Subject: servo motor for our 400 V drives

Hello,

We sell drives and motors to machine builders, mostly from stock through our web shop. Customers with feed rolls and turntables find our motors too lively for heavy loads. We need an AC servo motor of 2.6 kW with a high-inertia rotor, at least 13 kg cm². We expect to sell 6,000 a year.

It has to give 12 N m continuously in air of 40 °C, 36 N m at peak, and run up to 4,000 rpm. Our drive supplies 400 V, 11 A continuously and 35 A at peak. It reads PTC thermistors and a serial encoder, which must be absolute over at least 4,000 turns, with 20 bits a turn. No brake.

It must fit existing gearboxes: flange 130 mm square, pilot 110 j6 and 4 mm high, four 9 mm holes on a 145 mm circle, bolts reached from behind. The shaft end is 24 j6 x 50 with an 8 x 7 x 36 key and an M8 thread. Mounting-face run-out to the shaft is 0.04 mm. Belts pull 900 N across the middle of the shaft end, with 300 N along it either way. The bearings should last 20,000 hours at an average of 1,500 rpm.

Our cables have M23 plugs, 8-pole for power and 17-pole for feedback. Fitters want to lead them forwards, backwards or outwards. Broken connectors are our commonest return, so as packed they must lie within the body's length and width.

Limits are 270 mm behind the mounting face, 115 mm from the shaft's axis to the top, and 11 kg. Protection is IP54 once bolted on. A failed encoder must be replaceable without disturbing the rotor.

We aim at 350 dollars ex works. You have machining, grinding, welding and winding in house, and regular suppliers of forgings, plastics, pressings, castings, rubber, extrusions and sintered parts.

Regards,
Product management, drives

---

**What the numbers ask for**

At 12 N m, 2.6 kW is reached at 2,600 / 12 = 217 rad/s, or 2,070 rpm. The 4,000 rpm limit sets the voltage, the 36 N m peak sets the torque path, and the belt pull sets the front bearing. The inertia has to come from somewhere cheap.

**Four choices that shape the motor**

| Question | Taken | Rejected, and why |
|---|---|---|
| How to wind the stator | Twelve single-tooth segments, wound loose, then welded into a ring | One-piece ring: finished coils stand 1.74 mm apart, and a needle for this wire is about 2.5 mm wide. A 3.2 mm lane would force 1.0 mm wire and 56% more copper loss |
| Where the inertia comes from | A steel ring behind the magnets | A longer active stack: the 3.6 kg cm² then missing from 13, at 0.116 a millimetre, takes 31 mm more on 64, so nearly half as much magnet and sheet again. It fits the length, but costs more than plain steel |
| What carries the stator | Extruded housing between two cast ends | Die-cast can: 1° of draft over 150 mm is 2.6 mm a side, to be machined away |
| Front bearing | 6206 | 6205 of 14 kN: (14 / 1.4)³ = 1,000 million turns, about 11,000 hours, short of 20,000 |

**Torque from 64 mm of stack**

The rotor has ten poles and the stator twelve teeth. The bore is 68 mm and the rotor 66.6 mm over its glass band, which leaves 0.7 mm of air. Twelve N m needs a shear of 12 / (2 x 0.000223 m³) = 27 kPa at the rotor's surface, and the peak needs 81 kPa. That calls for strong magnets, so they are N42UH, 3.5 mm thick in the middle.

Each tooth carries 40 turns of 1.25 mm wire. I estimate 12.8 N m at 9.2 A with the magnets at 80 °C, and 36 N m at 30 A. Thirty turns would need 9.2 x 12 / 12.8 x 40 / 30 = 11.5 A for 12 N m, above the drive's 11 A. At 4,000 rpm the warm motor makes 12.8 x 419 / (3 x 9.2) = 194 V a phase, or 337 V between lines, and about 365 V cold. Fifty turns would pass 400 V.

A phase has 160 turns of 0.184 m: 0.0175 x 29.4 / 1.227 = 0.42 ohm. Copper loss is 3 x 9.2² x 0.42 = 107 W cold, and most of it leaves through the housing.

**Holding a steel stator in a warm aluminium tube**

The welded ring is 0.09 to 0.165 mm larger than its seat. Heated to 150 °C, the housing opens by 0.36 mm and the stator drops in against a shoulder. In service the housing outgrows the steel by 0.0013 mm per kelvin, so the loosest fit is gone after a common rise of 68 K. One segment therefore has a tab in an extruded way, and retaining compound fills the joint. At peak the tab takes 36 / 0.06 = 600 N, about 23 MPa on its flat flank.

Four M5 tie screws clamp the ends to the housing. To carry 36 N m by friction at a radius of 60 mm, each needs 36 / (4 x 0.15 x 0.06) = 1,000 N, a seventh of the 7,000 N that even a grade 8.8 M5 gives.

**Inertia that still passes through the bore**

The ring is 66 mm across and 41 mm long. It goes through the 68 mm bore, so the rotor is balanced complete. It adds 5.4 kg cm². The core adds 4.8, the magnets 2.6, the shaft 1.5 and the rest 0.5, about 14.8 in all.

**Shaft and bearings under belt pull**

The bearing centres are 155 mm apart and the pull acts 48 mm ahead of the front one. The front bearing carries 900 x 203 / 155 = 1,180 N, the rear 280 N. With 300 N outward and the 90 N preload, the front equivalent load is 0.56 x 1,180 + 1.9 x 390 = 1,400 N. A 6206 of 19.5 kN then lasts (19.5 / 1.4)³ = 2,700 million turns, or 30,000 hours at 1,500 rpm.

The front bearing is fixed between a flange shoulder and a keeper plate. The rear 6204 floats on a wave washer, because the case outgrows the shaft by 155 x 0.000011 x 60 = 0.10 mm over 60 K.

The shaft end is weakest where its keyway ends, 7 mm ahead of the mounting face. Taken as a 20 mm bar there, it sees 900 x 18 / 785 = 21 MPa of bending and 36,000 / 1,571 = 23 MPa of peak torsion, before notch effects. A notch factor of 3 on both gives √(63² + 3 x 69²) = 135 MPa, against the 250 MPa or so that C45 bears in reversed bending. The pull bows the shaft by about 0.01 mm between the bearings, little against 0.7 mm of air.

A belt leaves the shaft's gap in the flange open, 0.55 mm a side, which would miss IP54. A greased lip seal of 30 x 47 x 7 mm closes it. At 4,000 rpm its lip runs at 3.14 x 0.0299 x 4,000 / 60 = 6.3 m/s, so it is of FKM, and the shaft is induction-hardened to 55 HRC beneath it. I allow 0.1 N m for its friction. That takes 0.1 x 419 = 42 W at 4,000 rpm and leaves 12.7 of the 12.8 N m, so the heat test is run with the seal fitted.

**Pieces, materials and processes**

| Piece | Material, process | What the process asks |
|---|---|---|
| Housing | 6063-T6, extruded, sawn, bored | Grooves, screw holes and tab way run full length |
| Front flange, rear shield, rear cover | A380, die-cast, machined | Draft, cored thick places, 0.5 mm stock on machined faces |
| Stator segments | M400-50A, stamped, interlocked | One die; a punch trims off the tab on eleven of twelve |
| Rotor sheets | M400-50A, stamped | 128 alike, clocked by a tab |
| Tooth insulators | PBT-GF30 V0, moulded | Even 1.5 mm walls |
| Shaft | C45, turned, milled, hardened under the seal, ground | Diameters step down from one shoulder toward both ends |
| Inertia ring | C45, turned, broached | Plain bore with a through keyway |
| Balance plates | 5052-H32, stamped, bored | Flat discs, only the bore machined |
| Bearing keeper | C45, stamped, zinc plated | Flat outline |
| Cover gasket, labels | NBR, PET, die-cut | Flat outlines |

At 6,000 a year the dies are spread over many motors, and they take most of the machining out of the price. Whether they pay has still to be costed.

**Bought parts, leads and connectors**

The encoder is a 48 mm optical unit with 23 bits a turn and 16 bits of turns. It sits on a taper behind the rear bearing, and its hub is ordered with an M5 jacking thread. Bearings, magnets, slot films, thermistors, seals and screws are also bought.

Fixed sockets would settle the cable's direction for good, so I use M23 elbows that swivel through 310°. Parked forwards, they lie over the body. Phase leads run from the coil heads past the inertia ring, more than 8 mm clear of it, through a grommet into the power elbow. Three thermistors, one on each phase, lie in series.

**Assembly and service**

1. Insulate and wind the segments, close and weld the ring, push in the slot wedges, connect and impregnate. Shrink the stator into the housing.
2. Build and balance the rotor. Fit the keeper, bearings and flange, whose lip seal rides over the keyway on a sleeve. The keeper's screws lie at radius 37.5 mm, so a key passes the rotor.
3. Guide rotor and flange into the stator, close the shield and tighten the tie screws.
4. Finish-turn the mounting face and pilot. The shaft is held still between its centres, and the case turns about it on its own bearings. The lip seal and a cap over the shield keep chips out.
5. Fit the encoder, earth lead and sockets, then the cover.

To change an encoder, take off the cover, the plug and three screws. A 1:10 taper can hold the hub fast, as its slope of 0.05 a side is less than steel's friction. So drop a 3 x 14 mm pin into the shaft's rear thread and press the hub off with an M5 screw in its jacking thread; both come with the spare encoder. Tightened to 2.5 N m, the M4 hub screw has pushed the hub on with about 3,100 N. At a friction of 0.15 it comes off at 3,100 x (0.15 - 0.05) / (0.15 + 0.05) = 1,550 N, which acts between hub and shaft and not on the bearings. The rear bearing stays in its shield. The new encoder's offset must then be stored.

If the tie screws are ever loosened, the mounting face's run-out must be measured again.

**Check against the brief**

| Target | Verdict |
|---|---|
| 12 N m, 2.6 kW in 40 °C air; 36 N m peak | To be tested with the lip seal fitted; estimates 12.7 N m at 9.2 A, after the seal's friction, and 36 N m at 30 A |
| 4,000 rpm on 400 V | To be tested; about 365 V cold leaves little voltage for torque there |
| Inertia 13 kg cm² | Met, about 14.8 |
| Gearbox and shaft interfaces | Met: 130 mm square, pilot 110 j6 x 4, four 9 mm holes on 145; shaft end 24 j6 x 50, key 8 x 7 x 36, M8. Bolts go in from behind, where 16 mm washers clear the corner notches by 0.7 mm |
| Face run-out 0.04 mm | To be tested before release. At its greatest, the play of the two spigots alone could give 2 x 0.028 x 130 / 155 = 0.047 mm, so the mounting face is finish-turned on the closed motor, true to its shaft, at the cost of a clamping. The fits then drop out. Allowing 0.005 mm at each bearing and 0.01 mm for the lathe, 0.01 x 130 / 155 + 0.01 = 0.018 mm is left |
| 900 N across, 300 N along | Met in strength, 135 of about 250 MPa at the keyway; above 90 N inward the shaft can shift by the circlip's 0.1 mm play |
| Bearings 20,000 h | Met by calculation, 30,000 h; grease life to be tested |
| Encoder resolution and turns | Met: 23 bits against 20, and 65,536 turns against 4,000. The turn count needs a 3.6 V battery at the drive, which the buyer has still to confirm |
| Encoder exchange | Open until the encoder's maker confirms the jacking thread, which presses the hub off while the rotor stays in place; that holds up the encoder order, not the castings |
| M23 plugs, PTC input, no brake | Met: 8 and 17 pins, three PTCs in series, no brake fitted; the pin assignment must be agreed with the buyer |
| Cable directions | Met: forwards through outwards to backwards takes 180° of the 310°; side by side, the elbows can meet before the ends of their travel |
| Connectors within the body as packed | Met in length and width: parked forwards, they take 62 of the 130 mm width and lie 163 to 216 mm behind the face, on a body of 233 mm; they stand 39.4 mm above it, so the carton must protect the top |
| 270 mm long | Met: 233 mm, or 242.5 mm with elbows to the rear |
| 115 mm to the top | Met, 104.4 mm |
| 11 kg | Met, 9.7 kg |
| IP54 | To be tested with a gearbox and with a belt; the lip seal closes the shaft's gap, which a belt leaves open |
| 350 dollars | Not costed: parts, dies and in-house hours must be priced before release; the steel ring, extrusion, castings and stampings serve it |

The weakest point is the stator's grip when hot. The loosest rings then rely on tab and compound, so both diameters must be gauged, and a motor with the loosest fit must hold 36 N m hot before release.

design.py (build123d, millimetres) builds the pieces and their assembly, and ends with product, the parts list, where each made piece names the folder of its shop programs. Its other words: bodies: what moves as one, the first standing still; joins: how the copies of a body hold; joints: a tree, each at 0 in the pose drawn; holds_by: the pair that keeps a setting, or hand, or load; cables: drawn only; order: each copy with the way it comes from, and how far; show: about six seconds of the product at work; stands: false if it is held, hung or bolted down; mounted: what a wall, door or bench holds; in_place: wound, tied or threaded where it sits; yearly: how many are made in a year; spec: the ratings, loads, sizes and flows of such a product; drives: what moves each axis; tolerances: datums, sizes and fits that matter, by piece. Part 1 of 2:

FILE: design.py
"""AC servo motor, 130 mm flange, 400 V, 2.6 kW: high-inertia rotor, absolute encoder, no brake.

Pieces lie in the motor's frame: z along the shaft toward its end, y up, z = 0 at the mounting face.
"""
import math
from functools import cache

from build123d import *


# Body
SIDE = 130
LENGTH = 233
NOTCH = 42.5  # from the middle to the wall of a corner notch
NOTCH_R = 9
EDGE_R = 1
BORE = 120  # seat of both spigots, and the nominal size of the stator's
SPIGOT_D = BORE - 0.01  # H7/h6, drawn at the middle of its band
SEAT_ZONE, REGISTER_ZONE = 0.02, 0.035  # position of the bearing seats and of the housing's rear register: they keep the last cut on the mounting face light
SPIGOT_L = 7
SPIGOT_BORE = 116
RING_CORD = 2  # O-ring at the root of each spigot, squeezed 20 %
RING_AT = 1.5  # from the joint face
TIE_PCD = 135
TIE_ANGLE = 31.5
TIE_HOLE = 5.5
TIE_WAY = 5.8  # through the housing, ISO 273 coarse: extruded holes stray by 0.3
TIE_L = 180
DOWEL_D = 6  # clocks each end on the housing
DOWEL_HOLE = 6.2  # clear in flange and shield, which their spigots centre; the housing's holes are reamed H7
DOWEL_PILOT = 5  # as extruded, with stock to ream
DOWEL_L = 12
DOWEL_DEPTH = 7
DOWEL_ANGLE = -TIE_ANGLE
LOBE_WALL, LOBE_TIP, LOBE_FLOOR = 2.5, 14, -5  # pockets between the flange's spigot and its outline
LOBE_END, SHORT_LOBE = NOTCH - LOBE_WALL, 28.5
CORNER_CORE = (63.5, -36.8, 4)  # cored beyond a short pocket: radius, angle, diameter
LEAD = 0.5  # lead-in chamfer
EDGE_BREAK = 0.3  # on cut edges that a hand meets
STOCK = 0.5  # on the machined faces of a casting
PITCH = {3: 0.5, 4: 0.7, 5: 0.8, 8: 1.25}

# Front flange: the usual face of 130 mm servo motors, pilot 110 j6, four 9 mm holes on a circle of 145
PLATE_T = 12
PLATE_R = 13
FLANGE_L = 26
FLANGE_DRAFT = 1
MOUNT_PCD = 145
MOUNT_HOLE = 9
PILOT_D = 110
PILOT_H = 4
PILOT_BORE = 103
HUB_D = 67
HUB_FACE = -1
RIBS = 8
RIB_W = 3
POCKET_FLOOR = -8.5
WEB_BACK = -12.5
EAR_POCKET = (2.2, -6, 16)  # the die cores the 12 mm ears from behind: rim, floor, pad for an ISO 7089 M8 washer
EAR_SLOT = (7.5, 2.1, 20)  # cored between the two ribs that tie the pad to the neck: radius, width, half angle
HUB_POCKETS = (28.3, 4, 32, -4.5)  # cored between the bearing's shoulders: radius, width, angle, floor
WEB_GROOVE = (106, -3.5)  # cored behind the pilot: inner diameter and floor
SEAL_D = 47  # recess for a lip seal DIN 3760 AS 30 x 47 x 7
SEAL_FLOOR = -8
SEAL_CHAMFER = 1.5
SHAFT_HOLE = 31
TIE_HEAD_D = 10
TIE_HEAD_DEPTH = 6
RELIEF_D = 54  # clears the circlip and the inner ring
RELIEF_FLOOR = -12
INNER_HUB_D = 70

# Bearings: bore, outside, width, outside of the inner ring
FRONT_BEARING = (30, 62, 16, 40)
REAR_BEARING = (20, 47, 14, 28.6)
FRONT_BEARING_Z = -31  # its rear face
REAR_BEARING_Z = -185
KEEPER_T = 3.42
KEEPER_NIP = 0.15  # the bearing stands so far proud, and the screws spring the keeper down onto its bosses; drawn flat
KEEPER_FACE = FRONT_BEARING_Z + KEEPER_NIP
KEEPER_D = 72
KEEPER_BORE = 54
KEEPER_PCD = 75
KEEPER_EAR = 15
KEEPER_THREAD = 10
WAVE_OD, WAVE_ID, WAVE_T = 46.6, 39.2, 0.6
WAVE_FREE, WAVE_H = 3.3, 2.2  # its height free and fitted: 84 N/mm, 90 N
WAVE_BITE = 0.1

# Housing
HOUSING_L = 150
HOUSING_BORE = 118  # as extruded
STATOR_SEAT_D, STATOR_SEAT_BAND = BORE - 0.01, [-0.035, 0]  # 120 N7, as the warm housing outgrows the stator
SEAT_LEAD = (3, 1)  # cone from the flange's register down to that seat: its ends, ahead of the stack
STATOR_WAY = (6.3, 1)  # extruded way for the stator's tab: width, and depth from the seat
BORE_MOUTH = ((124, 0), (123.2, 0.7), (123.2, 2.9), (120.6, 2.9), (BORE, 3.4))  # O-ring's gland and lead-ins: diameter, depth
GROOVE_W = 2.5
GROOVE_PITCH = 6
GROOVE_FIRST = 8
GROOVE_DEPTHS = (1, 1, 3, 3, 3, 3)  # from the middle out; top and underside lack the shallow ones
GROOVE_R = 0.4
LABEL_T = 0.2
RATING_LABEL = (47, 29, -106)  # length, width, middle
CODE_LABEL = (26, 26, -68)

# Rear shield, from its joint face
SHIELD_Z = -FLANGE_L - HOUSING_L
SHIELD_L = 44
SHIELD_DRAFT = 0.7
SHIELD_WALL = 4.5  # from the full outline
SHIELD_WEB = 3
SOCKET_RIB = (6, 55.8)  # width and underside of the ribs that keep the sockets' threads blind
SOCKET_THREAD = 5.6
SOCKET_SCREW_L = 10
BOSS_D = 11
REAR_HUB_D = 55
ENCODER_FACE = -15
ENCODER_RELIEF_D, ENCODER_RELIEF = 52, 1  # under the encoder's plate spring, which follows the shaft both ways
REAR_SEAT_D = REAR_BEARING[1] + 0.02  # G7: the bearing floats
REAR_SHAFT_HOLE = 20
POSTS_D = 104  # the posts within this circle are faced with the hub
TIE_THREAD = 12
COVER_THREAD_Z = -25.5  # the cover's screws pass deep cored holes and take hold here
COVER_THREAD = 10
COVER_SCREW_L = 35
GROMMET_AT = (-17, 42)
GROMMET_HOLE, GROMMET_BORE, GROMMET_D, GROMMET_BARB, GROMMET_LIP = 12, 8, 16, 13.2, 2
EARTH_AT = (-43, 16)
LUG_T, LUG_W, LUG_TUBE, LUG_END = 1.6, 8, 4.2, 14
LOCK_D, LOCK_T, LOCK_W = 7.6, 0.9, 1.5  # DIN 127 B M4, pressed flat under the earth screw
POST_THREAD = 8
SEAT_W = 62  # milled seat of the sockets
SEAT_L = 30
SEAT_R = 5
LEAD_HOLE, LEAD_DEPTH = 16, 10
STRAP_D, STRAP_W, STRAP_AT = 12.4, 2.5, -8.5  # cable tie under the power socket

# Gaskets and rear cover
GASKET_T = 1
GASKET_GAP = 0.8  # as squeezed
COVER_Z = SHIELD_Z - SHIELD_L - GASKET_GAP
COVER_L = LENGTH + COVER_Z
COVER_INSET = 0.55
COVER_DRAFT = 1.5
COVER_R = 2
COVER_WALL = 2.8
COVER_BORE = 114
COVER_HOLE = 4.5
COVER_HEAD_D = 8
COVER_SEAT = -7.5
LIP_BORE = 119  # in the shield
LIP_D = LIP_BORE - 0.1
LIP_H = 3
LIP_DEPTH = LIP_H - GASKET_GAP  # the lips stop in the shield with the gasket squeezed by a fifth

# Stator: 12 segments of one tooth, each wound with 1.25 mm wire before they are closed into a ring
SHEET = 0.5
LAYERS = 128
TURNS = 40
STACK = LAYERS * SHEET
STACK_FRONT = -54
STACK_REAR = STACK_FRONT - STACK
STACK_MID = STACK_FRONT - STACK / 2
TEETH = 12
STATOR_D = BORE + 0.08  # shrink fit: the least size of the welded ring, which is gauged to +0.04 / 0
STATOR_TAB = (5.8, 0.7)  # width and height of the tab that keys the stack in the housing, whose grip eases when hot
KEYED_TOOTH = 3  # the segment with the tab, under the housing's way
SEAM_ANGLE = 180 / TEETH  # from a tooth to where its yoke butts on the next
TONGUE_AT = 57  # half-round tongue and groove that line up neighbouring segments
TONGUE_GROOVE_D = 2
TONGUE_D = TONGUE_GROOVE_D - 0.03
TONGUE_ROOT_R = 0.25
WELD_GROOVE = (1.25, 0.5)  # radius and depth: keeps each seam's bead below the shrink fit
STATOR_BORE = 68
TOOTH_W = 11
SHOE = 35.5  # from the axis to the underside of a tooth's shoe
YOKE = 52.5  # from the axis to the yoke
SLOT_OPENING = 3
SLOT_R = 0.5
PEG_AT = 56.3
PEG_D = 3
PEG_L = 2
LINER_T = 0.25
LINER_R = 0.3
LINER_LIP = 2.2
LINER_OVER = 3  # beyond each end of the stack: keeps the wire from the bare iron
LINER_FLAP = (0.5, 49)  # from the middle of the slot to the folded flap, and from the axis to its edge
WEDGE_TOP = 53.5  # from the axis to the fold of the slot wedge
SADDLE_R = 2
SADDLE_H = LINER_OVER + SADDLE_R  # the wire bends beyond the liner's end
CHEEK_T = 1.5
INNER_CHEEK = (13, 9.5)  # width, height
OUTER_CHEEK = (22, 14)
COIL_GAP = 0.9  # from a coil to the middle of its slot
THERMISTOR = (3, 8, 2.5)  # a bead in its sleeve

# Shaft: end 24 j6 x 50, key DIN 6885 A 8 x 7 x 36, centre hole DIN 332 DM8
END_D = 24
END_L = 50
KEY_W, KEY_H, KEY_L = 8, 7, 36
KEY_FROM_TIP = 7
KEYWAY_DEPTH = 4
KEYWAY_W = KEY_W - 0.02  # P9: the key is driven in
KEY_ANGLE = -30
END_THREAD_DEPTH = 18
END_CLEAR_D, END_CLEAR_DEPTH, END_CENTRE_D = 8.4, 6, 12.2
COLLAR_D = 29.9  # within 30 h11 for the lip seal; induction-hardened to 55 HRC under it and plunge-ground
SEAT_FIT = 0.01  # k5 under the bearings
SHOULDER_D = 37
CORE_D = 32
CORE_FIT = 0.04
RING_SEAT_D = 28
RING_FIT = 0.03  # H7/s6: no backlash at the key when the motor reverses
RING_SEAT_END = -168
REAR_SHOULDER_D = 26
TAIL_D = 18
TAIL_END = -190
TAPER_D, TAPER_L = 9, 10  # 1:10, the encoder's
TAPER_Z = -193
SHAFT_REAR = TAPER_Z - TAPER_L
TAIL_THREAD = 10
TAIL_CENTRE_D = 5.5
CLIP_T, CLIP_SLOT = 1.5, 1.6
FRONT_CLIP = (28.6, 5, 3.5)  # DIN 471: groove, lug, back
RING_CLIP = (26.6, 4.7, 3.2)
TAB_W, TAB_H = 6, 1.6  # clocks the rotor laminations
TAB_WAY_DEPTH = 1.8

# Rotor: 10 poles
POLES = 10
CORE_FLATS = 59
CORE_HOLE, CORE_HOLE_PCD = 7, 45
MAGNET_D = 66
MAGNET_W = 17.5
MAGNET_ROWS = 2
MAGNET_L = STACK / MAGNET_ROWS
BAND_T = 0.3
BALANCE_D = 65
BALANCE_T = 3.04
INERTIA_D = 66
INERTIA_L = 41
INERTIA_NOSE = (44, 3)  # keeps the steel away from the magnets
STACK_ROOM = 1  # the ring stops on the shaft's shoulder, whatever the height of the stack
CORE_END = STACK_REAR - BALANCE_T - STACK_ROOM
INERTIA_Z = CORE_END - INERTIA_L
HUB_KEYWAY = 3.3

# Encoder, from its mounting face
ENCODER_Z = SHIELD_Z + ENCODER_FACE
ENCODER_D = 48
ENCODER_PCD = 60
ENCODER_SPRING_T = 0.4
ENCODER_BODY = (-2, -18)
ENCODER_L = 27
ENCODER_HUB_D = 14
ENCODER_HUB_END = -17
HUB_JACK = 5  # M5 thread that presses the hub off its taper; the M4 hub screw passes through it
ENCODER_BOARD_T = 1.6
PLUG = (12, 7, 4)  # width, length, height
PLUG_AT = 21
PLUG_PITCH = 1.5

# Sockets: M23 x 1 swivelling elbows; x toward the mouth, z up from the base
SOCKET_Z = 30.5 - LENGTH
SOCKET_SPACING = 34
SOCKET_AXIS = 25.4
SOCKET_TOP = 39.4
SWIVEL = 310
BASE_W = 26
BASE_R = 3
BASE_T = 4.4
BASE_H = 6.5
BASE_HOLES = 19.8
SWIVEL_D = 20
NECK_D = 24.5
MOUTH = 40
MOUTH_BORE = 19.6
INSERT_BACK, INSERT_FACE = 14, 28
CONTACT_BACK, CONTACT_L = 12, 24
ELBOW = [  # x, width, bottom, top, corner radius
    (-13, 12, 10.5, 38.4, 2), (-10, 19, 10, 39.2, 2.5), (-4, 25.5, 9.6, 39.4, 3), (4, 28, 9.4, 39.4, 3),
    (12, 28, 9, 39.4, 4), (18, 27.4, 9.6, 39.2, 8), (24, 26, 12.2, 38.4, 12.5)]
POWER_PINS = {"U": (6.1, 29), "PE": (6.1, 90), "W": (6.1, 151), "V": (0, 0)}  # radius, angle seen from the mouth
AUX_PINS = {"A": (6.1, 331), "B": (6.1, 290), "C": (6.1, 250), "D": (6.1, 209)}
FEEDBACK_PINS = [*[(6.4, 90 - (k + 0.5) * 360 / 11) for k in range(11)], *[(3.2, 90 - 72 * k) for k in range(5)], (0, 0)]

UP = (Align.CENTER, Align.CENTER, Align.MIN)
DOWN = (Align.CENTER, Align.CENTER, Align.MAX)


def polar(r, angle):
    return r * math.cos(math.radians(angle)), r * math.sin(math.radians(angle))


def slope(length, angle):
    return length * math.tan(math.radians(angle))


TIES = [polar(TIE_PCD / 2, TIE_ANGLE + 90 * k) for k in range(4)]
SPARE_HOLES = [polar(TIE_PCD / 2, -TIE_ANGLE + 90 * k) for k in range(4)]
DOWEL_AT = polar(TIE_PCD / 2, DOWEL_ANGLE)
MOUNTS = [polar(MOUNT_PCD / 2, 45 + 90 * k) for k in range(4)]
KEEPER_SCREWS = [polar(KEEPER_PCD / 2, 90 * k) for k in range(4)]
ENCODER_SCREWS = [polar(ENCODER_PCD / 2, 180 * k) for k in range(2)]
SOCKETS = (-SOCKET_SPACING / 2, SOCKET_SPACING / 2)
BASE_SCREWS = [(u * BASE_HOLES / 2, v * BASE_HOLES / 2) for u in (-1, 1) for v in (-1, 1)]
SEAT_Y = SIDE / 2 - GASKET_GAP
SEAT_Z = SOCKET_Z - SHIELD_Z
WAVE_FLOOR = REAR_BEARING_Z - WAVE_H - SHIELD_Z
STATOR_SHOULDER = STACK_REAR + FLANGE_L
SEAT_MOUTH, SEAT_START = [STATOR_SHOULDER + STACK + ahead for ahead in SEAT_LEAD]
REGISTER_END = SPIGOT_L + 1 - HOUSING_L
FRONT_SEAT = FRONT_BEARING_Z + FRONT_BEARING[2]
CORE_FRONT = STACK_FRONT + BALANCE_T
CORE_REAR = STACK_REAR - BALANCE_T
END_KEY_Z = END_L - KEY_FROM_TIP - KEY_L / 2
RING_KEY_Z = INERTIA_Z + INERTIA_L / 2


def half_section(*points):
    """A section to revolve about z, from (diameter, z) corners."""
    with BuildSketch(Plane.XZ) as section:
        Polygon(*[(d / 2, z) for d, z in points], align=None)
    return section.sketch


def turned(*points):
    with BuildPart() as solid:
        revolve(half_section(*points), Axis.Z)
    return solid.part


def core_pin(d, start, end, draft, tip=0):
    """A cone along z that is d across at start and narrows toward end, where its edge may be rounded."""
    with BuildPart() as pin:
        revolve(half_section((0, start), (d, start), (d - 2 * slope(abs(end - start), draft), end), (0, end)), Axis.Z)
        if tip:
            fillet(pin.edges().filter_by(GeomType.CIRCLE).filter_by_position(Axis.Z, end, end), tip)
    return pin.part


def core_block(face, end, draft, tip=1):
    """The same from any flat outline."""
    depth = end - face.center().Z
    with BuildPart() as block:
        extrude(face, amount=abs(depth), dir=(0, 0, math.copysign(1, depth)), taper=draft)
        fillet(block.faces().sort_by(Axis.Z)[-1 if depth > 0 else 0].edges(), tip)
    return block.part


def drilled(d, depth):
    """A blind hole down from z = 0 with its lead-in and the drill's point."""
    return turned((0, 0), (d + 0.6, 0), (d, -0.3), (d, -depth), (0, -depth - slope(d / 2, 20)))


def tapped(d, depth):
    """A blind thread down from z = 0, drilled three pitches deeper."""
    core, floor = round(d - PITCH[d], 1), depth + 3 * PITCH[d]
    return turned((0, 0), (d, 0), (d, -depth), (core, -depth), (core, -floor), (0, -floor - slope(core / 2, 20)))


def from_behind(points, z):
    return [Pos(x, y, z) * Rot(180, 0, 0) for x, y in points]


def from_front(points, z):
    return [Pos(x, y, z) for x, y in points]


@cache
def outline(inset=0, corner=EDGE_R):
    """The body's section: a square with its corners notched for the mounting bolts."""
    side, notch = SIDE - 2 * inset, 2 * (SIDE / 2 - NOTCH + inset)
    with BuildSketch() as section:
        Rectangle(side, side)
        with GridLocations(SIDE, SIDE, 2, 2):
            RectangleRounded(notch, notch, NOTCH_R + inset, mode=Mode.SUBTRACT)
        if corner:
            fillet([v for v in section.vertices() if max(abs(v.X), abs(v.Y)) > side / 2 - 0.01], corner)
    return section.sketch


def lobe(z, y):
    """The pocket between a spigot and the outline, from its tip to y below the x axis."""
    x, r, tip = SIDE / 2 - LOBE_WALL, BORE / 2 + 1, LOBE_TIP
    with BuildSketch(Plane.XY.offset(z)) as pocket:
        with BuildLine():
            ends = (math.sqrt(r * r - y * y), -y), (math.sqrt(r * r - tip * tip), -tip)
            Polyline(ends[0], (x, -y), (x, -tip), ends[1])
            RadiusArc(ends[1], ends[0], r)
        make_face()
        fillet(pocket.vertices(), 1.3)
    return pocket.sketch.face()


def ear_pockets():
    """Behind the mounting hole between x and y, round the bolt's pad from the notch to the rim."""
    (rim, _, bolt_pad), (slot_r, slot_w, slot_angle) = EAR_POCKET, EAR_SLOT
    with BuildSketch(Plane.XY.offset(-PLATE_T)) as pocket:
        with Locations((NOTCH + 0.1, NOTCH + 0.1)):
            Rectangle(SIDE / 2 - rim - NOTCH - 0.1, SIDE / 2 - rim - NOTCH - 0.1, align=Align.MIN)
        for (x, y), radius in (((SIDE, SIDE), PLATE_R - rim), ((0, SIDE), 2.5), ((SIDE, 0), 2.5)):
            fillet(pocket.vertices().sort_by_distance((x, y, 0))[0], radius)
        with Locations(MOUNTS[0]):
            Circle(bolt_pad / 2, mode=Mode.SUBTRACT)
            with Locations((-bolt_pad / 2, -bolt_pad / 2)):
                Rectangle(1.5 * bolt_pad, 1.5 * bolt_pad, mode=Mode.SUBTRACT)
        offset(amount=-1.3)
        offset(amount=1.3)
        with Locations(Location(MOUNTS[0], 225)):
            SlotArc(Edge.make_circle(slot_r, start_angle=-slot_angle, end_angle=slot_angle), slot_w)
    return pocket.sketch.faces()


def spigot_cut(face, way, d=SPIGOT_D, length=SPIGOT_L):
    """What the lathe takes off round a spigot: the joint face, the fit, its lead-in and its end."""
    corners = [(2 * SIDE, 0), (d, 0), (d, length - LEAD), (d - 2 * LEAD, length), (0, length), (0, length + 1), (2 * SIDE, length + 1)]
    return turned(*[(size, face + way * z) for size, z in corners])


# ---------------------------------------------------------------- case

@cache
def flange_casting():
    """The front flange as it leaves the die, which parts behind the plate."""
    joint, hub_end, spigot_end = -FLANGE_L - STOCK, KEEPER_FACE - STOCK, -FLANGE_L - SPIGOT_L - STOCK
    with BuildSketch(Plane.XY.offset(HUB_FACE + STOCK)) as pockets:
        Circle(PILOT_BORE / 2 - 2 * STOCK)
        Circle(HUB_D / 2, mode=Mode.SUBTRACT)
        with PolarLocations(PILOT_BORE / 4, RIBS):
            Rectangle(PILOT_BORE / 2, RIB_W, mode=Mode.SUBTRACT)
        fillet(pockets.vertices(), 2.5)
    (groove_d, groove_z), (_, ear_floor, _), (hub_r, hub_w, hub_angle, hub_floor) = WEB_GROOVE, EAR_POCKET, HUB_POCKETS
    with BuildSketch(Plane.XY.offset(FRONT_SEAT - STOCK)) as hub_pocket:
        SlotArc(Edge.make_circle(hub_r, start_angle=4 - hub_angle / 2, end_angle=hub_angle / 2 - 4), hub_w - 0.4)
    with BuildSketch(Plane.XZ) as inside:
        corners = [(SPIGOT_BORE, spigot_end), (SPIGOT_BORE - 1.6, groove_z), (groove_d + 1, groove_z), (groove_d, WEB_BACK), (INNER_HUB_D + 1.5, WEB_BACK), (INNER_HUB_D, spigot_end)]
        Polygon(*[(d / 2, z) for d, z in corners], align=None)
        fillet([v for v in inside.vertices() if v.Y > spigot_end + 1], 1.2)
    with BuildPart() as flange:
        with BuildSketch(Plane.XY.offset(-PLATE_T)):
            RectangleRounded(SIDE, SIDE, PLATE_R)
        extrude(amount=PLATE_T + STOCK, taper=FLANGE_DRAFT)
        extrude(Pos(0, 0, -PLATE_T) * outline(), amount=-PLATE_T - joint, dir=(0, 0, -1), taper=FLANGE_DRAFT)
        add(core_pin(PILOT_D + 3 * STOCK, 0, PILOT_H + STOCK, 2))
        add(core_pin(BORE + 3 * STOCK, -FLANGE_L, spigot_end, 2))
        add(core_pin(INNER_HUB_D + 1, spigot_end, hub_end, 0), mode=Mode.SUBTRACT)  # the hub ends short of the spigot
        add(core_pin(PILOT_BORE - STOCK, PILOT_H + STOCK, HUB_FACE + STOCK, 4), mode=Mode.SUBTRACT)
        for pocket in pockets.sketch.faces():
            add(core_block(pocket, POCKET_FLOOR, 4, 1.2), mode=Mode.SUBTRACT)
        with PolarLocations(HUB_D / 2 - 1, 4):  # swellings on four of the ribs
            add(core_pin(10, POCKET_FLOOR - 1, HUB_FACE + STOCK, 4))
        add(core_pin(SEAL_D - STOCK, HUB_FACE + STOCK, SEAL_FLOOR + STOCK, 4, 0.8), mode=Mode.SUBTRACT)
        add(core_pin(SHAFT_HOLE - STOCK, SEAL_FLOOR + STOCK, RELIEF_FLOOR, 5), mode=Mode.SUBTRACT)
        # Inside: the bearing hub and the keeper's bosses
        revolve(inside.sketch, Axis.Z, mode=Mode.SUBTRACT)
        with Locations(KEEPER_SCREWS):
            add(core_pin(BOSS_D - 1, WEB_BACK, hub_end, 2))
            add(core_pin(3.2, hub_end, hub_end + 9, 2.2), mode=Mode.SUBTRACT)
        add(core_pin(FRONT_BEARING[1] - STOCK, hub_end, FRONT_SEAT - STOCK, 2), mode=Mode.SUBTRACT)
        add(core_pin(RELIEF_D, FRONT_SEAT - STOCK, RELIEF_FLOOR, 5, 1), mode=Mode.SUBTRACT)
        with PolarLocations(0, RIBS):
            add(core_block(hub_pocket.sketch.face(), hub_floor, 3, 0.8), mode=Mode.SUBTRACT)
        # Pockets in the neck, short where a tie screw or the dowel passes through solid metal
        whole, short = [core_block(lobe(joint, y), LOBE_FLOOR, 1.5, 0.5) for y in (LOBE_END, SHORT_LOBE)]
        beside = [short, Pos(*polar(*CORNER_CORE[:2])) * core_pin(CORNER_CORE[2], joint, -7.5, 1.5)]
        add(beside, mode=Mode.SUBTRACT)
        with PolarLocations(0, 4):
            add([core.mirror(Plane.XZ) for core in beside], mode=Mode.SUBTRACT)
            add([core_block(pocket, ear_floor, 3, 0.6) for pocket in ear_pockets()], mode=Mode.SUBTRACT)
        with PolarLocations(0, 3, 90, 270):
            add(whole, mode=Mode.SUBTRACT)
        # Cored leads of the holes
        with Locations(MOUNTS):
            add(core_pin(MOUNT_HOLE - STOCK, STOCK, -PLATE_T, 2.5), mode=Mode.SUBTRACT)
        with Locations(TIES):
            add(core_pin(TIE_HEAD_D - STOCK, STOCK, STOCK - TIE_HEAD_DEPTH, 3.5), mode=Mode.SUBTRACT)
            add(core_pin(TIE_HOLE - STOCK / 2, joint, -TIE_HEAD_DEPTH - 1, 1.5), mode=Mode.SUBTRACT)
        with Locations(DOWEL_AT):
            add(core_pin(DOWEL_HOLE - 0.6, joint, -7, 2), mode=Mode.SUBTRACT)
    return flange.part


def make_front_flange():
    bearing_d = FRONT_BEARING[1]
    with BuildPart() as flange:
        add(flange_casting())
        # Mounting face, pilot, hub face and seal recess
        revolve(half_section(
            (2 * SIDE, 0), (PILOT_D, 0), (PILOT_D, PILOT_H - LEAD), (PILOT_D - 2 * LEAD, PILOT_H),
            (PILOT_BORE + 2 * EDGE_BREAK, PILOT_H), (PILOT_BORE, PILOT_H - EDGE_BREAK), (PILOT_BORE, HUB_FACE),
            (SEAL_D + 2 * SEAL_CHAMFER, HUB_FACE), (SEAL_D, HUB_FACE - SEAL_CHAMFER / 2), (SEAL_D, SEAL_FLOOR), (SHAFT_HOLE, SEAL_FLOOR),
            (SHAFT_HOLE, RELIEF_FLOOR - 1), (0, RELIEF_FLOOR - 1), (0, PILOT_H + 1), (2 * SIDE, PILOT_H + 1)), Axis.Z, mode=Mode.SUBTRACT)
        add(spigot_cut(-FLANGE_L, -1), mode=Mode.SUBTRACT)
        # Seat of the 6206 bearing, H7, and the keeper's face
        revolve(half_section(
            (0, FRONT_SEAT), (bearing_d, FRONT_SEAT), (bearing_d, KEEPER_FACE + LEAD), (bearing_d + 2 * LEAD, KEEPER_FACE),
            (KEEPER_PCD + 2 * BOSS_D, KEEPER_FACE), (KEEPER_PCD + 2 * BOSS_D, KEEPER_FACE - 1), (0, KEEPER_FACE - 1)), Axis.Z, mode=Mode.SUBTRACT)
        with Locations(MOUNTS):
            Hole(MOUNT_HOLE / 2)
        with Locations(TIES):
            CounterBoreHole(TIE_HOLE / 2, TIE_HEAD_D / 2, TIE_HEAD_DEPTH)
        with Locations(from_behind(KEEPER_SCREWS, KEEPER_FACE)):
            add(tapped(4, KEEPER_THREAD), mode=Mode.SUBTRACT)
        with Locations(from_behind([DOWEL_AT], -FLANGE_L)):
            add(drilled(DOWEL_HOLE, DOWEL_DEPTH), mode=Mode.SUBTRACT)
        # Broken edges: the mounting face's outline and holes, and the mounting holes behind
        rims = [edge for edge in flange.edges().filter_by_position(Axis.Z, -0.01, 0.01) if edge.position_at(0).length > PILOT_D / 2 + 1]
        behind = flange.edges().filter_by(GeomType.CIRCLE).filter_by_position(Axis.Z, -PLATE_T - 0.01, -PLATE_T + 0.01)
        chamfer([*rims, *[edge for edge in behind if math.isclose(edge.radius, MOUNT_HOLE / 2)]], EDGE_BREAK)
    return flange.part


@cache
def housing_section():
    """The extrusion: cooling grooves, bore with the stator's way, four holes for the tie screws, and four smaller ones, one of them the dowels' pilot."""
    with BuildSketch() as grooves:
        for k, depth in enumerate(GROOVE_DEPTHS):
            at = GROOVE_FIRST + k * GROOVE_PITCH
            with GridLocations(SIDE, 2 * at, 2, 2):
                RectangleRounded(2 * depth, GROOVE_W, GROOVE_R)
            if depth == max(GROOVE_DEPTHS):
                with GridLocations(2 * at, SIDE, 2, 2):
                    RectangleRounded(GROOVE_W, 2 * depth, GROOVE_R)
    with BuildSketch() as section:
        add(outline())
        add(grooves.sketch, mode=Mode.SUBTRACT)
        fillet([v for v in section.vertices() if max(abs(v.X), abs(v.Y)) > SIDE / 2 - 0.01 and min(abs(v.X), abs(v.Y)) < NOTCH - 2 * EDGE_R], GROOVE_R)
        Circle(HOUSING_BORE / 2, mode=Mode.SUBTRACT)
        with Locations((0, BORE / 2 + STATOR_WAY[1])):
            RectangleRounded(STATOR_WAY[0], BORE / 8, GROOVE_R, align=(Align.CENTER, Align.MAX), mode=Mode.SUBTRACT)
        with Locations(TIES):
            Circle(TIE_WAY / 2, mode=Mode.SUBTRACT)
        with Locations(SPARE_HOLES):
            Circle(DOWEL_PILOT / 2, mode=Mode.SUBTRACT)
    return section.sketch


def make_housing():
    """z = 0 at its front face."""
    with BuildPart() as housing:
        extrude(housing_section(), amount=HOUSING_L, dir=(0, 0, -1))
        add(turned((0, 0), *[(d, -depth) for d, depth in BORE_MOUTH], (BORE, SEAT_MOUTH), (STATOR_SEAT_D, SEAT_START),
                   (STATOR_SEAT_D, STATOR_SHOULDER), (0, STATOR_SHOULDER)), mode=Mode.SUBTRACT)
        add(turned((0, -HOUSING_L), *[(d, depth - HOUSING_L) for d, depth in BORE_MOUTH], (BORE, REGISTER_END), (0, REGISTER_END)), mode=Mode.SUBTRACT)
        with Locations(*from_front([DOWEL_AT], 0), *from_behind([DOWEL_AT], -HOUSING_L)):
            add(drilled(DOWEL_D, DOWEL_DEPTH), mode=Mode.SUBTRACT)
    return housing.part


def room(wall):
    """The mouth of the encoder's compartment, round the screw bosses."""
    with BuildSketch() as mouth:
        add(outline(wall, 0))
        with Locations(TIES):
            Circle(BOSS_D / 2, mode=Mode.SUBTRACT)
        offset(amount=-3)
        offset(amount=3)
    return mouth.face()


@cache
def shield_casting():
    """The rear shield as it leaves the die, which parts at the joint face; z = 0 there."""
    rear, top, post = -SHIELD_L - STOCK, SPIGOT_L + STOCK, ENCODER_FACE - STOCK
    with BuildPart() as shield:
        extrude(Pos(0, 0, STOCK) * outline(), amount=STOCK - rear, dir=(0, 0, -1), taper=SHIELD_DRAFT)
        add(core_pin(BORE + 3 * STOCK, STOCK, top, 2))
        # Inside: web, bearing hub, ribs and posts
        add(core_pin(SPIGOT_BORE - 1, top, 0, 4, 1), mode=Mode.SUBTRACT)
        add(core_block(Pos(0, 0, rear) * room(SHIELD_WALL), -SHIELD_WEB, 1.5), mode=Mode.SUBTRACT)
        add(core_pin(REAR_HUB_D + 1, 0, top, 2))
        add(core_pin(REAR_HUB_D + 1, -SHIELD_WEB, post, 2))
        with BuildSketch(Plane.XY.offset(-SHIELD_WEB)) as ribs:
            with PolarLocations((REAR_HUB_D + LIP_BORE) / 4, 4, 45):
                Rectangle((LIP_BORE - REAR_HUB_D) / 2 + 3, 3.5)
        for rib in ribs.sketch.faces():
            extrude(rib, amount=9, dir=(0, 0, -1), taper=3)
        with BuildSketch(Plane.XY.offset(rear)) as lands:  # under the sockets' screws, and for the cover's lips to stop on
            with Locations([(x + u, SOCKET_RIB[1]) for x in SOCKETS for u in (-BASE_HOLES / 2, BASE_HOLES / 2)]):
                RectangleRounded(SOCKET_RIB[0], 7, 2.5, align=(Align.CENTER, Align.MIN))
            with PolarLocations(COVER_BORE / 2, 4, 45):
                RectangleRounded(4.5, SOCKET_RIB[0], 1, align=(Align.MIN, Align.CENTER))
        extrude(lands.sketch, amount=-SHIELD_WEB - rear + 0.5, dir=(0, 0, 1), taper=-SHIELD_DRAFT)
        with Locations(*ENCODER_SCREWS):
            add(core_pin(BOSS_D - 3.5, -SHIELD_WEB, post, 2))
        with Locations(EARTH_AT):
            add(core_pin(BOSS_D - 1, -SHIELD_WEB, post, 2))
        with Locations(DOWEL_AT):
            add(core_pin(BOSS_D, -SHIELD_WEB, -DOWEL_DEPTH - 3, 2))
        add(core_pin(REAR_BEARING[1] - STOCK, top, WAVE_FLOOR + STOCK, 2), mode=Mode.SUBTRACT)
        add(core_pin(REAR_SHAFT_HOLE - STOCK, post, WAVE_FLOOR + STOCK, 4.5), mode=Mode.SUBTRACT)
        add(core_pin(ENCODER_RELIEF_D, post, ENCODER_FACE + ENCODER_RELIEF, 8, 0.8), mode=Mode.SUBTRACT)
        # Cored leads of the holes
        with Locations(GROMMET_AT):
            add(core_pin(GROMMET_HOLE - STOCK, -SHIELD_WEB, 0, 5), mode=Mode.SUBTRACT)
        with Locations(TIES):
            add(core_pin(3.9, STOCK, -TIE_THREAD, 2.5), mode=Mode.SUBTRACT)
            add(core_pin(6.4, rear, COVER_THREAD_Z, 2.2), mode=Mode.SUBTRACT)
            add(core_pin(3.2, COVER_THREAD_Z, COVER_THREAD_Z + 8, 2.2), mode=Mode.SUBTRACT)
        with Locations(EARTH_AT):
            add(core_pin(3.2, post, post + 8, 2.2), mode=Mode.SUBTRACT)
        with Locations(DOWEL_AT):
            add(core_pin(DOWEL_HOLE - 1, STOCK, 1 - DOWEL_DEPTH, 3.5), mode=Mode.SUBTRACT)
    return shield.part


def make_rear_shield():
    seat = Plane((0, SEAT_Y, SEAT_Z), x_dir=(0, 0, 1), z_dir=(0, 1, 0))
    with BuildPart() as shield:
        add(shield_casting())
        add(spigot_cut(0, 1), mode=Mode.SUBTRACT)
        revolve(half_section(
            (0, SPIGOT_L), (REAR_SEAT_D + 2 * LEAD, SPIGOT_L), (REAR_SEAT_D, SPIGOT_L - LEAD), (REAR_SEAT_D, WAVE_FLOOR), (REAR_SHAFT_HOLE, WAVE_FLOOR),
            (REAR_SHAFT_HOLE, ENCODER_FACE - 1), (0, ENCODER_FACE - 1)), Axis.Z, mode=Mode.SUBTRACT)
        # Rear face, the recess for the cover's lip and the encoder's face
        revolve(half_section(
            (2 * SIDE, -SHIELD_L), (LIP_BORE + 0.6, -SHIELD_L), (LIP_BORE, 0.3 - SHIELD_L), (LIP_BORE, LIP_DEPTH - SHIELD_L), (POSTS_D, LIP_DEPTH - SHIELD_L),
            (POSTS_D, ENCODER_FACE), (0, ENCODER_FACE), (0, -SHIELD_L - 1), (2 * SIDE, -SHIELD_L - 1)), Axis.Z, mode=Mode.SUBTRACT)
        with Locations(TIES):
            add(tapped(5, TIE_THREAD), mode=Mode.SUBTRACT)
        with Locations(DOWEL_AT):
            add(drilled(DOWEL_HOLE, DOWEL_DEPTH), mode=Mode.SUBTRACT)
        with Locations(GROMMET_AT):
            Cylinder(GROMMET_HOLE / 2, 2 * SHIELD_WEB + 2, mode=Mode.SUBTRACT)
        with Locations(from_behind(TIES, COVER_THREAD_Z)):
            add(tapped(4, COVER_THREAD), mode=Mode.SUBTRACT)
        with Locations(from_behind(ENCODER_SCREWS, ENCODER_FACE)):
            add(tapped(3, POST_THREAD), mode=Mode.SUBTRACT)
        with Locations(from_behind([EARTH_AT], ENCODER_FACE)):
            add(tapped(4, POST_THREAD), mode=Mode.SUBTRACT)
        # Seat of the sockets, open to the rear; M23 flange pattern, 19.8 square
        with BuildSketch(seat):
            with Locations((-SEAT_R, 0)):
                RectangleRounded(SEAT_L + 2 * SEAT_R, SEAT_W, SEAT_R)
        extrude(amount=2, mode=Mode.SUBTRACT)
        with Locations(seat):
            with Locations([(0, x) for x in SOCKETS]):
                Cylinder(LEAD_HOLE / 2, LEAD_DEPTH, align=DOWN, mode=Mode.SUBTRACT)
                with Locations(BASE_SCREWS):
                    add(tapped(3, SOCKET_THREAD), mode=Mode.SUBTRACT)
    return shield.part


@cache
def cover_casting():
    """The rear cover as it leaves the die, which parts at the joint face; z = 0 there."""
    floor = COVER_WALL - COVER_L
    with BuildPart() as cover:
        extrude(Pos(0, 0, STOCK) * outline(COVER_INSET, COVER_R + 0.5), amount=COVER_L + STOCK, dir=(0, 0, -1), taper=COVER_DRAFT)
        fillet(cover.faces().sort_by(Axis.Z)[0].edges(), COVER_R)
        add(core_block(Pos(0, 0, STOCK) * room(COVER_INSET + COVER_WALL + 0.5), floor, 3), mode=Mode.SUBTRACT)
        with BuildSketch(Plane.XY.offset(floor - 1)) as lips:  # four lips centre it in the shield
            with PolarLocations((COVER_BORE + LIP_D) / 4 + STOCK / 2, 4, 45):
                RectangleRounded((LIP_D - COVER_BORE) / 2 + 3 * STOCK, 9, 1)
        for lip in lips.sketch.faces():
            extrude(lip, amount=LIP_H + STOCK - floor + 1, dir=(0, 0, 1), taper=2)
        with Locations(TIES):
            add(core_pin(COVER_HEAD_D - STOCK, -COVER_L, COVER_SEAT - STOCK, 4.5), mode=Mode.SUBTRACT)
            add(core_pin(COVER_HOLE - STOCK, STOCK, COVER_SEAT + 1, 3.5), mode=Mode.SUBTRACT)
    return cover.part


def make_rear_cover():
    with BuildPart() as cover:
        add(cover_casting())
        add(spigot_cut(0, 1, LIP_D, LIP_H), mode=Mode.SUBTRACT)
        with Locations(from_behind(TIES, -COVER_L)):
            CounterBoreHole(COVER_HOLE / 2, COVER_HEAD_D / 2, COVER_L + COVER_SEAT)
    return cover.part


def make_cover_gasket():
    with BuildPart() as gasket:
        with BuildSketch():
            add(outline(COVER_INSET, 2))
            Circle(LIP_BORE / 2 + 0.2, mode=Mode.SUBTRACT)
            with Locations(TIES):
                Circle(COVER_HOLE / 2, mode=Mode.SUBTRACT)
        extrude(amount=GASKET_T)
    return gasket.part


def label(length, width):
    with BuildPart() as film:
        with BuildSketch():
            RectangleRounded(length, width, 1.5)
        extrude(amount=LABEL_T)
    return film.part


def make_rating_label():
    return label(*RATING_LABEL[:2])


def make_code_label():
    return label(*CODE_LABEL[:2])


def make_bearing_keeper():
    with BuildPart() as keeper:
        with BuildSketch() as plate:
            Circle(KEEPER_D / 2)
            with Locations(KEEPER_SCREWS):
                Circle(KEEPER_EAR / 2)
            fillet([v for v in plate.vertices() if min(abs(v.X), abs(v.Y)) > 1], 3)
            Circle(KEEPER_BORE / 2, mode=Mode.SUBTRACT)
            with Locations(KEEPER_SCREWS):
                Circle(4.5 / 2, mode=Mode.SUBTRACT)
        extrude(amount=KEEPER_T)
    return keeper.part


# ---------------------------------------------------------------- stator

def in_slot(along, across):
    """A point given along and across a tooth, seen from the middle of the slot beside it."""
    r, angle = math.hypot(along, across), math.degrees(math.atan2(across, along))
    return polar(r, angle - 180 / TEETH)


def mirrored(points):
    """One side of a slot, from its mouth outward, and the other side back again."""
    return [*points, *[(x, -y) for x, y in reversed(points) if abs(y) > 1e-6]]


def slot_lining(inset, lip):
    """The corners of a line that runs round a slot, inset from the iron."""
    shoe, side, yoke = SHOE + inset, TOOTH_W / 2 + inset, YOKE - inset
    return mirrored([in_slot(shoe, TOOTH_W / 2 + lip), in_slot(shoe, side), in_slot(yoke, side), (yoke / math.cos(math.pi / TEETH), 0)])


@cache
def stator_slot():
    """A slot about the x axis, with its opening into the bore."""
    shoe_tip = slope(SHOE, 180 / TEETH) - SLOT_OPENING / 2 / math.cos(math.pi / TEETH) - TOOTH_W / 2
    corners = slot_lining(0, shoe_tip)
    with BuildSketch() as slot:
        Polygon((STATOR_BORE / 2 - 2, -SLOT_OPENING / 2), *corners, (STATOR_BORE / 2 - 2, SLOT_OPENING / 2), align=None)
        fillet([v for v in slot.vertices() if abs(v.Y) > SLOT_OPENING / 2 + 0.1], SLOT_R)
    return slot.sketch


@cache
def segment_section():
    """The tooth along x with its share of the yoke: a tongue on one seam, a groove in the other."""
    weld_r, weld_depth = WELD_GROOVE
    seams = (-SEAM_ANGLE, SEAM_ANGLE)
    groove, tongue = [polar(TONGUE_AT, angle) for angle in seams]
    with BuildSketch() as section:
        Circle(STATOR_D / 2)
        Polygon((0, 0), *[polar(STATOR_D, angle) for angle in seams], align=None, mode=Mode.INTERSECT)
        Circle(STATOR_BORE / 2, mode=Mode.SUBTRACT)
        with Locations([Rot(0, 0, angle) for angle in seams]):
            add(stator_slot(), mode=Mode.SUBTRACT)
            with Locations((STATOR_D / 2 + weld_r - weld_depth, 0)):
                Circle(weld_r, mode=Mode.SUBTRACT)
        with Locations(tongue):
            Circle(TONGUE_D / 2)
        with Locations(groove):
            Circle(TONGUE_GROOVE_D / 2, mode=Mode.SUBTRACT)
        for centre in (groove, tongue):
            ends = section.edges().filter_by(GeomType.LINE).vertices()
            fillet(ends.sort_by_distance((*centre, 0))[:2], TONGUE_ROOT_R)
        with Locations((PEG_AT, 0)):
            Circle(PEG_D / 2, mode=Mode.SUBTRACT)
    return section.sketch


def make_stator_lamination():
    """One segment's sheets, interlocked to a pack in the die; drawn solid, without the interlocks"""
    with BuildPart() as pack:
        extrude(segment_section(), amount=STACK)
    return pack.part


def make_keyed_stator_lamination():
    """The same with the tab on its back."""
    tab_w, tab_h = STATOR_TAB
    with BuildPart() as pack:
        with BuildSketch():
            add(segment_section())
            with Locations((BORE / 2, 0)):
                RectangleRounded(2 * tab_h, tab_w, 0.3)
        extrude(amount=STACK)
    return pack.part


def liner_line(inset):
    """From the shoe along the tooth and the yoke, and back down the middle of the slot."""
    across, edge, half = LINER_FLAP[0] + inset, LINER_FLAP[1], math.radians(SEAM_ANGLE)
    fold = (YOKE - inset - across * math.sin(half)) / math.cos(half)
    return [*slot_lining(inset, LINER_LIP)[:3], (fold, -across), (edge, -across)]


def make_slot_liner():
    """Lines one side of a tooth. Its flap stands open for winding, and is then folded down between the coil and the yoke's seam."""
    outer, inner = liner_line(0), liner_line(LINER_T)
    with BuildPart() as liner:
        with BuildSketch() as film:
            Polygon(*outer, *reversed(inner), align=None)
            for corners, radius in ((outer, LINER_R + LINER_T), (inner, LINER_R)):
                fillet([v for v in film.vertices() if any(math.dist((v.X, v.Y), c) < 1e-4 for c in corners[1:-1])], radius)
        extrude(amount=STACK / 2 + LINER_OVER, both=True)
    return liner.part


def make_slot_wedge():
    """Folded film, pushed in once the ring is closed: its feet lap the liners' lips and shut the slot, its fold parts the two coils."""
    under, over, tip, half = SHOE + LINER_T, SHOE + 2 * LINER_T, TOOTH_W / 2 + LINER_T + LINER_R, math.pi / TEETH
    root = (over - LINER_T * math.sin(half)) / math.cos(half)
    with BuildPart() as wedge:
        with BuildSketch():
            Polygon(*mirrored([(under / math.cos(half), 0), in_slot(under, tip), in_slot(over, tip), (root, -LINER_T), (WEDGE_TOP, -LINER_T)]), align=None)
        extrude(amount=STACK / 2 + LINER_OVER, both=True)
    return wedge.part


def make_tooth_insulator():
    """Sits on the end of the tooth along x, z = 0 on the iron: a saddle between two cheeks, and a peg."""
    with BuildPart() as insulator:
        with BuildSketch(Plane.YZ.offset(SHOE - CHEEK_T / 2)) as saddle:
            Trapezoid(TOOTH_W, SADDLE_H, 89, align=(Align.CENTER, Align.MIN))
            fillet(saddle.vertices().group_by(Axis.Y)[-1], SADDLE_R)
        extrude(amount=YOKE - SHOE + CHEEK_T)
        for x, (width, height) in ((SHOE - CHEEK_T / 2, INNER_CHEEK), (YOKE + CHEEK_T / 2, OUTER_CHEEK)):
            with BuildSketch():
                with Locations((x, 0)):
                    RectangleRounded(CHEEK_T, width, 0.4)
            extrude(amount=height, taper=1)
        bed = [face for face in insulator.faces() if face.center().Z > 0.01 and abs(face.center().X - (SHOE + YOKE) / 2) < 1]
        fillet([edge for face in bed for edge in face.edges() if edge.bounding_box().size.X < 1], SLOT_R)  # the cheeks' roots follow the slot's corners
        with BuildSketch():  # foot
            with Locations((PEG_AT - 0.6, 0)):
                Rectangle(5.4, 8)
        extrude(amount=CHEEK_T, taper=3)
        with Locations((PEG_AT, 0)):
            add(core_pin(PEG_D - 0.1, 0, -PEG_L, 3))
        with BuildSketch():  # cored from below
            with Locations(((SHOE + YOKE) / 2, 0)):
                RectangleRounded(YOKE - SHOE - 1, TOOTH_W - 2 * CHEEK_T, 1)
        extrude(amount=SADDLE_H - CHEEK_T, taper=2, mode=Mode.SUBTRACT)
    return insulator.part


def coil_build(x):
    """How thickly the wire lies beside the tooth at x."""
    return slope(x, 180 / TEETH) - COIL_GAP - TOOTH_W / 2 - LINER_T


def make_coil():
    """The wire as wound round the loose segment's tooth along x, each layer in the furrows of the one below."""
    width, length = TOOTH_W + 2 * LINER_T, STACK + 2 * SADDLE_H
    with BuildPart() as coil:
        for x in (SHOE + 2 * LINER_T + 0.1, YOKE - 2 * LINER_T - 0.1):
            with BuildSketch(Plane.YZ.offset(x)):
                RectangleRounded(width + 2 * coil_build(x), length + 2 * coil_build(x), SADDLE_R + coil_build(x))
        loft()
        with BuildSketch(Plane.YZ.offset(SHOE)):
            RectangleRounded(width, length, SADDLE_R)
        extrude(amount=YOKE - SHOE, mode=Mode.SUBTRACT)
    return coil.part


def make_thermistor():
    with BuildPart() as bead:
        Box(*THERMISTOR, align=DOWN)
        fillet(bead.edges().filter_by(Axis.Y), 0.8)
    return bead.part


# ---------------------------------------------------------------- rotor

def shaft_profile():
    """(diameter, z) from the tip to the rear end."""
    front, rear = FRONT_BEARING[0] + SEAT_FIT, REAR_BEARING[0] + SEAT_FIT
    core, ring, rear_seat = CORE_D + CORE_FIT, RING_SEAT_D + RING_FIT, REAR_BEARING_Z + REAR_BEARING[2]
    return [(END_D - 2, END_L), (END_D, END_L - 1), (END_D, 0), (COLLAR_D - 2 * LEAD, 0), (COLLAR_D, -LEAD), (COLLAR_D, FRONT_SEAT), (front, FRONT_SEAT),
            (front, FRONT_BEARING_Z), (SHOULDER_D - 2 * LEAD, FRONT_BEARING_Z), (SHOULDER_D, FRONT_BEARING_Z - LEAD), (SHOULDER_D, CORE_FRONT),
            (core, CORE_FRONT), (core, CORE_END + LEAD), (core - 2 * LEAD, CORE_END), (ring, CORE_END),
            (ring, RING_SEAT_END + LEAD), (ring - 2 * LEAD, RING_SEAT_END), (REAR_SHOULDER_D, RING_SEAT_END), (REAR_SHOULDER_D, rear_seat),
            (rear, rear_seat), (rear, REAR_BEARING_Z - LEAD), (rear - 2 * LEAD, REAR_BEARING_Z - 2 * LEAD), (TAIL_D, REAR_BEARING_Z - 2 * LEAD),
            (TAIL_D, TAIL_END), (TAPER_D, TAIL_END), (TAPER_D, TAPER_Z), (TAPER_D - TAPER_L / 10, SHAFT_REAR)]


CLIP_GROOVES = [(FRONT_CLIP[0], FRONT_SEAT), (RING_CLIP[0], INERTIA_Z - CLIP_SLOT)]  # diameter, rear flank
KEYWAYS = [(END_D / 2 - KEYWAY_DEPTH, END_KEY_Z), (RING_SEAT_D / 2 - KEYWAY_DEPTH, RING_KEY_Z)]  # floor, middle
TAB_WAY = (CORE_END - TAB_W / 2, CORE_FRONT - LEAD)  # rear and front end

def make_shaft():
    centre_depth = (END_CENTRE_D - END_CLEAR_D) / 2 / math.tan(math.radians(30))
    with BuildPart() as shaft:
        revolve(half_section((0, END_L), *shaft_profile(), (0, SHAFT_REAR)), Axis.Z)
        for d, z in CLIP_GROOVES:
            add(turned((d, z), (SHOULDER_D, z), (SHOULDER_D, z + CLIP_SLOT), (d, z + CLIP_SLOT)), mode=Mode.SUBTRACT)
        for floor, z in KEYWAYS:
            with BuildSketch(Plane((0, floor, z), x_dir=(0, 0, 1), z_dir=(0, 1, 0))):
                SlotOverall(KEY_L, KEYWAY_W)
            extrude(amount=KEY_H, mode=Mode.SUBTRACT)
        with BuildSketch(Plane((0, CORE_D / 2 - TAB_WAY_DEPTH, sum(TAB_WAY) / 2), x_dir=(0, 0, 1), z_dir=(0, 1, 0))):
            SlotOverall(TAB_WAY[1] - TAB_WAY[0], TAB_W)
        extrude(amount=KEY_H, mode=Mode.SUBTRACT)
        with Locations((0, 0, END_L)):
            add(tapped(8, END_THREAD_DEPTH), mode=Mode.SUBTRACT)
            add(turned((0, 0), (END_CENTRE_D, 0), (END_CLEAR_D, -centre_depth), (END_CLEAR_D, -END_CLEAR_DEPTH), (0, -END_CLEAR_DEPTH - slope(END_CLEAR_D / 2, 20))), mode=Mode.SUBTRACT)
        with Locations(from_behind([(0, 0)], SHAFT_REAR)):
            add(tapped(4, TAIL_THREAD), mode=Mode.SUBTRACT)
            add(core_pin(TAIL_CENTRE_D, 0, -4, 30), mode=Mode.SUBTRACT)
    return shaft.part


def make_rotor_lamination():
    with BuildPart() as lamination:
        with BuildSketch() as plate:
            RegularPolygon(CORE_FLATS / 2, POLES, major_radius=False)
            fillet(plate.vertices(), 1)
            Circle(CORE_D / 2, mode=Mode.SUBTRACT)
            with Locations((0, CORE_D / 2)):
                RectangleRounded(TAB_W - 0.1, 2 * TAB_H, 0.4)
            with PolarLocations(CORE_HOLE_PCD / 2, POLES, 90):
                Circle(CORE_HOLE / 2, mode=Mode.SUBTRACT)
        extrude(amount=SHEET)
    return lamination.part


def make_magnet():
    """Flat below and curved above, on the core's flat toward y."""
    with BuildPart() as magnet:
        with BuildSketch():
            Circle(MAGNET_D / 2)
            with Locations((0, CORE_FLATS / 2)):
                Rectangle(MAGNET_W, MAGNET_D, align=(Align.CENTER, Align.MIN), mode=Mode.INTERSECT)
        extrude(amount=MAGNET_L)
    return magnet.part


def ring(outside, inside, length):
    return turned((inside, 0), (outside, 0), (outside, length), (inside, length))


def make_rotor_band():
    return ring(MAGNET_D + 2 * BAND_T, MAGNET_D, STACK)


def make_balance_plate():
    with BuildPart() as plate:
        Cylinder(BALANCE_D / 2, BALANCE_T, align=UP)
        Hole(CORE_D / 2)
        chamfer(plate.faces().sort_by(Axis.Z)[-1].inner_wires()[0].edges(), LEAD)
    return plate.part


def make_inertia_ring():
    nose_d, nose_l = INERTIA_NOSE
    with BuildPart() as inertia:
        revolve(half_section(
            (RING_SEAT_D, 0), (INERTIA_D - 2, 0), (INERTIA_D, 1), (INERTIA_D, INERTIA_L - nose_l - 1), (INERTIA_D - 2, INERTIA_L - nose_l),
            (nose_d, INERTIA_L - nose_l), (nose_d, INERTIA_L), (RING_SEAT_D + 2 * LEAD, INERTIA_L), (RING_SEAT_D, INERTIA_L - LEAD)), Axis.Z)
        Box(RING_SEAT_D / 2 + HUB_KEYWAY, KEY_W, INERTIA_L, align=(Align.MIN, Align.CENTER, Align.MIN), mode=Mode.SUBTRACT)
    return inertia.part


# ---------------------------------------------------------------- standard parts

def make_key():
    with BuildPart() as key:
        with BuildSketch():
            SlotOverall(KEY_L, KEY_W)
        extrude(amount=KEY_H)
        chamfer(key.faces().sort_by(Axis.Z)[0].edges() + key.faces().sort_by(Axis.Z)[-1].edges(), 0.3)
    return key.part


def raceway(land, width):
    return [(land, width / 2 - 2.5), (land - 2, width / 2 - 1), (land - 2, width / 2 + 1), (land, width / 2 + 2.5)]


def inner_ring(bore, outside, width, land):
    return turned((bore + 1, 0), (land, 0), *raceway(land, width), (land, width), (bore + 1, width), (bore, width - 0.5), (bore, 0.5))


def outer_ring(bore, outside, width, land):
    """With the row of balls and the two seals, which lie a little below its faces."""
    rim = outside - (land - bore)
    return turned((land + 0.04, 0.3), (rim, 0.3), (rim, 0), (outside - 1, 0), (outside, 0.5), (outside, width - 0.5), (outside - 1, width),
                  (rim, width), (rim, width - 0.3), (land + 0.04, width - 0.3), *reversed(raceway(land + 0.04, width)))


def circlip(groove, lug, back):
    inner, gap, wide, hole = groove / 2, 4.2, 4, 2
    across = (gap + wide) / 2
    with BuildPart() as clip:
        with BuildSketch() as flat:
            with Locations((0, 0.2 * back)):
                Circle(inner + 0.8 * back)
            with Locations((-across, -0.6 * inner), (across, -0.6 * inner)):
                Rectangle(wide, inner + lug, align=(Align.CENTER, Align.MAX))
            Circle(inner + lug, mode=Mode.INTERSECT)
            Circle(inner, mode=Mode.SUBTRACT)
            Rectangle(gap, inner + 2 * lug, align=(Align.CENTER, Align.MAX), mode=Mode.SUBTRACT)
            fillet(flat.vertices(), 0.15 * back)
            down = math.sqrt((inner + lug - hole) ** 2 - across**2)
            with Locations((-across, -down), (across, -down)):
                Circle(hole / 2, mode=Mode.SUBTRACT)
        extrude(amount=CLIP_T)
    return clip.part


def make_wave_washer():
    """Three crests press on the bearing's outer ring, and three on the floor of the seat."""
    wave = (WAVE_H + 2 * WAVE_BITE - WAVE_T) / 2
    rims = [Edge.make_spline([(*polar(d / 2, a), wave - WAVE_BITE + wave * math.cos(math.radians(3 * a))) for a in range(0, 360, 10)], periodic=True) for d in (WAVE_ID, WAVE_OD)]
    with BuildPart() as washer:
        extrude(Face.make_surface_from_curves(*rims), amount=WAVE_T, dir=(0, 0, 1))
    return washer.part


def make_o_ring():
    with BuildPart() as seal:
        Torus((BORE + RING_CORD) / 2, RING_CORD / 2)
    return seal.part


def make_shaft_seal():
    """Its spring side faces out, and the shaft has opened both lips; z = 0 on the floor of its recess."""
    lip, width = COLLAR_D + 0.04, HUB_FACE - SEAL_FLOOR
    return turned((lip, 0.3), (34, 0), (SEAL_D - 1, 0), (SEAL_D, 0.5), (SEAL_D, width - 0.5), (SEAL_D - 1, width), (SEAL_D - 4, width), (SEAL_D - 4, 2),
                  (38, 2), (36, 6), (32.5, 6), (lip, 4.5), (33, 2), (lip, 1.1))


def make_dowel():
    with BuildPart() as dowel:
        Cylinder(DOWEL_D / 2, DOWEL_L, align=UP)
        chamfer(dowel.edges().filter_by(GeomType.CIRCLE), 0.6)
    return dowel.part


def socket_screw(d, length, button=False):
    """ISO 4762, or ISO 7380 with a button head."""
    head, high, key = (1.9 * d, 0.55 * d, 2) if button else (1.5 * d + 1, d, d - 1 if d > 3 else 2.5)
    crown = [(head, 0.15 * high), (0.85 * head, 0.6 * high), (0.55 * head, high)] if button else [(head, 0.9 * high), (head - 0.2 * high, high)]
    with BuildPart() as screw:
        revolve(half_section((0, -length), (0.76 * d, -length), (d, 0.12 * d - length), (d, 0), (head, 0), *crown, (0, high)), Axis.Z)
        with BuildSketch(Plane.XY.offset(high)):
            RegularPolygon(key / 2, 6, major_radius=False)
        extrude(amount=-0.55 * high, mode=Mode.SUBTRACT)
    return screw.part


def make_grommet():
    """A flange on the motor's side of the web and a barb behind it."""
    behind, flange = -SHIELD_WEB - GROMMET_LIP, GROMMET_LIP
    return turned((GROMMET_BORE + 1, behind), (GROMMET_HOLE - 0.6, behind), (GROMMET_BARB, -SHIELD_WEB - 0.5), (GROMMET_BARB, -SHIELD_WEB), (GROMMET_HOLE, -SHIELD_WEB),
                  (GROMMET_HOLE, 0), (GROMMET_D, 0), (GROMMET_D, flange - 0.6), (GROMMET_D - 1.2, flange), (GROMMET_BORE + 1, flange), (GROMMET_BORE, flange - 0.5),
                  (GROMMET_BORE, behind + 0.5))


def make_cable_tie():
    """Round the power leads where they leave the swivel."""
    with BuildPart() as tie:
        with Locations((-STRAP_D / 2, 0, STRAP_W / 2)):
            Box(3.6, 5, 4.7, align=(Align.MAX, Align.CENTER, Align.CENTER))
        add(ring(STRAP_D + 2, STRAP_D, STRAP_W))
    return tie.part
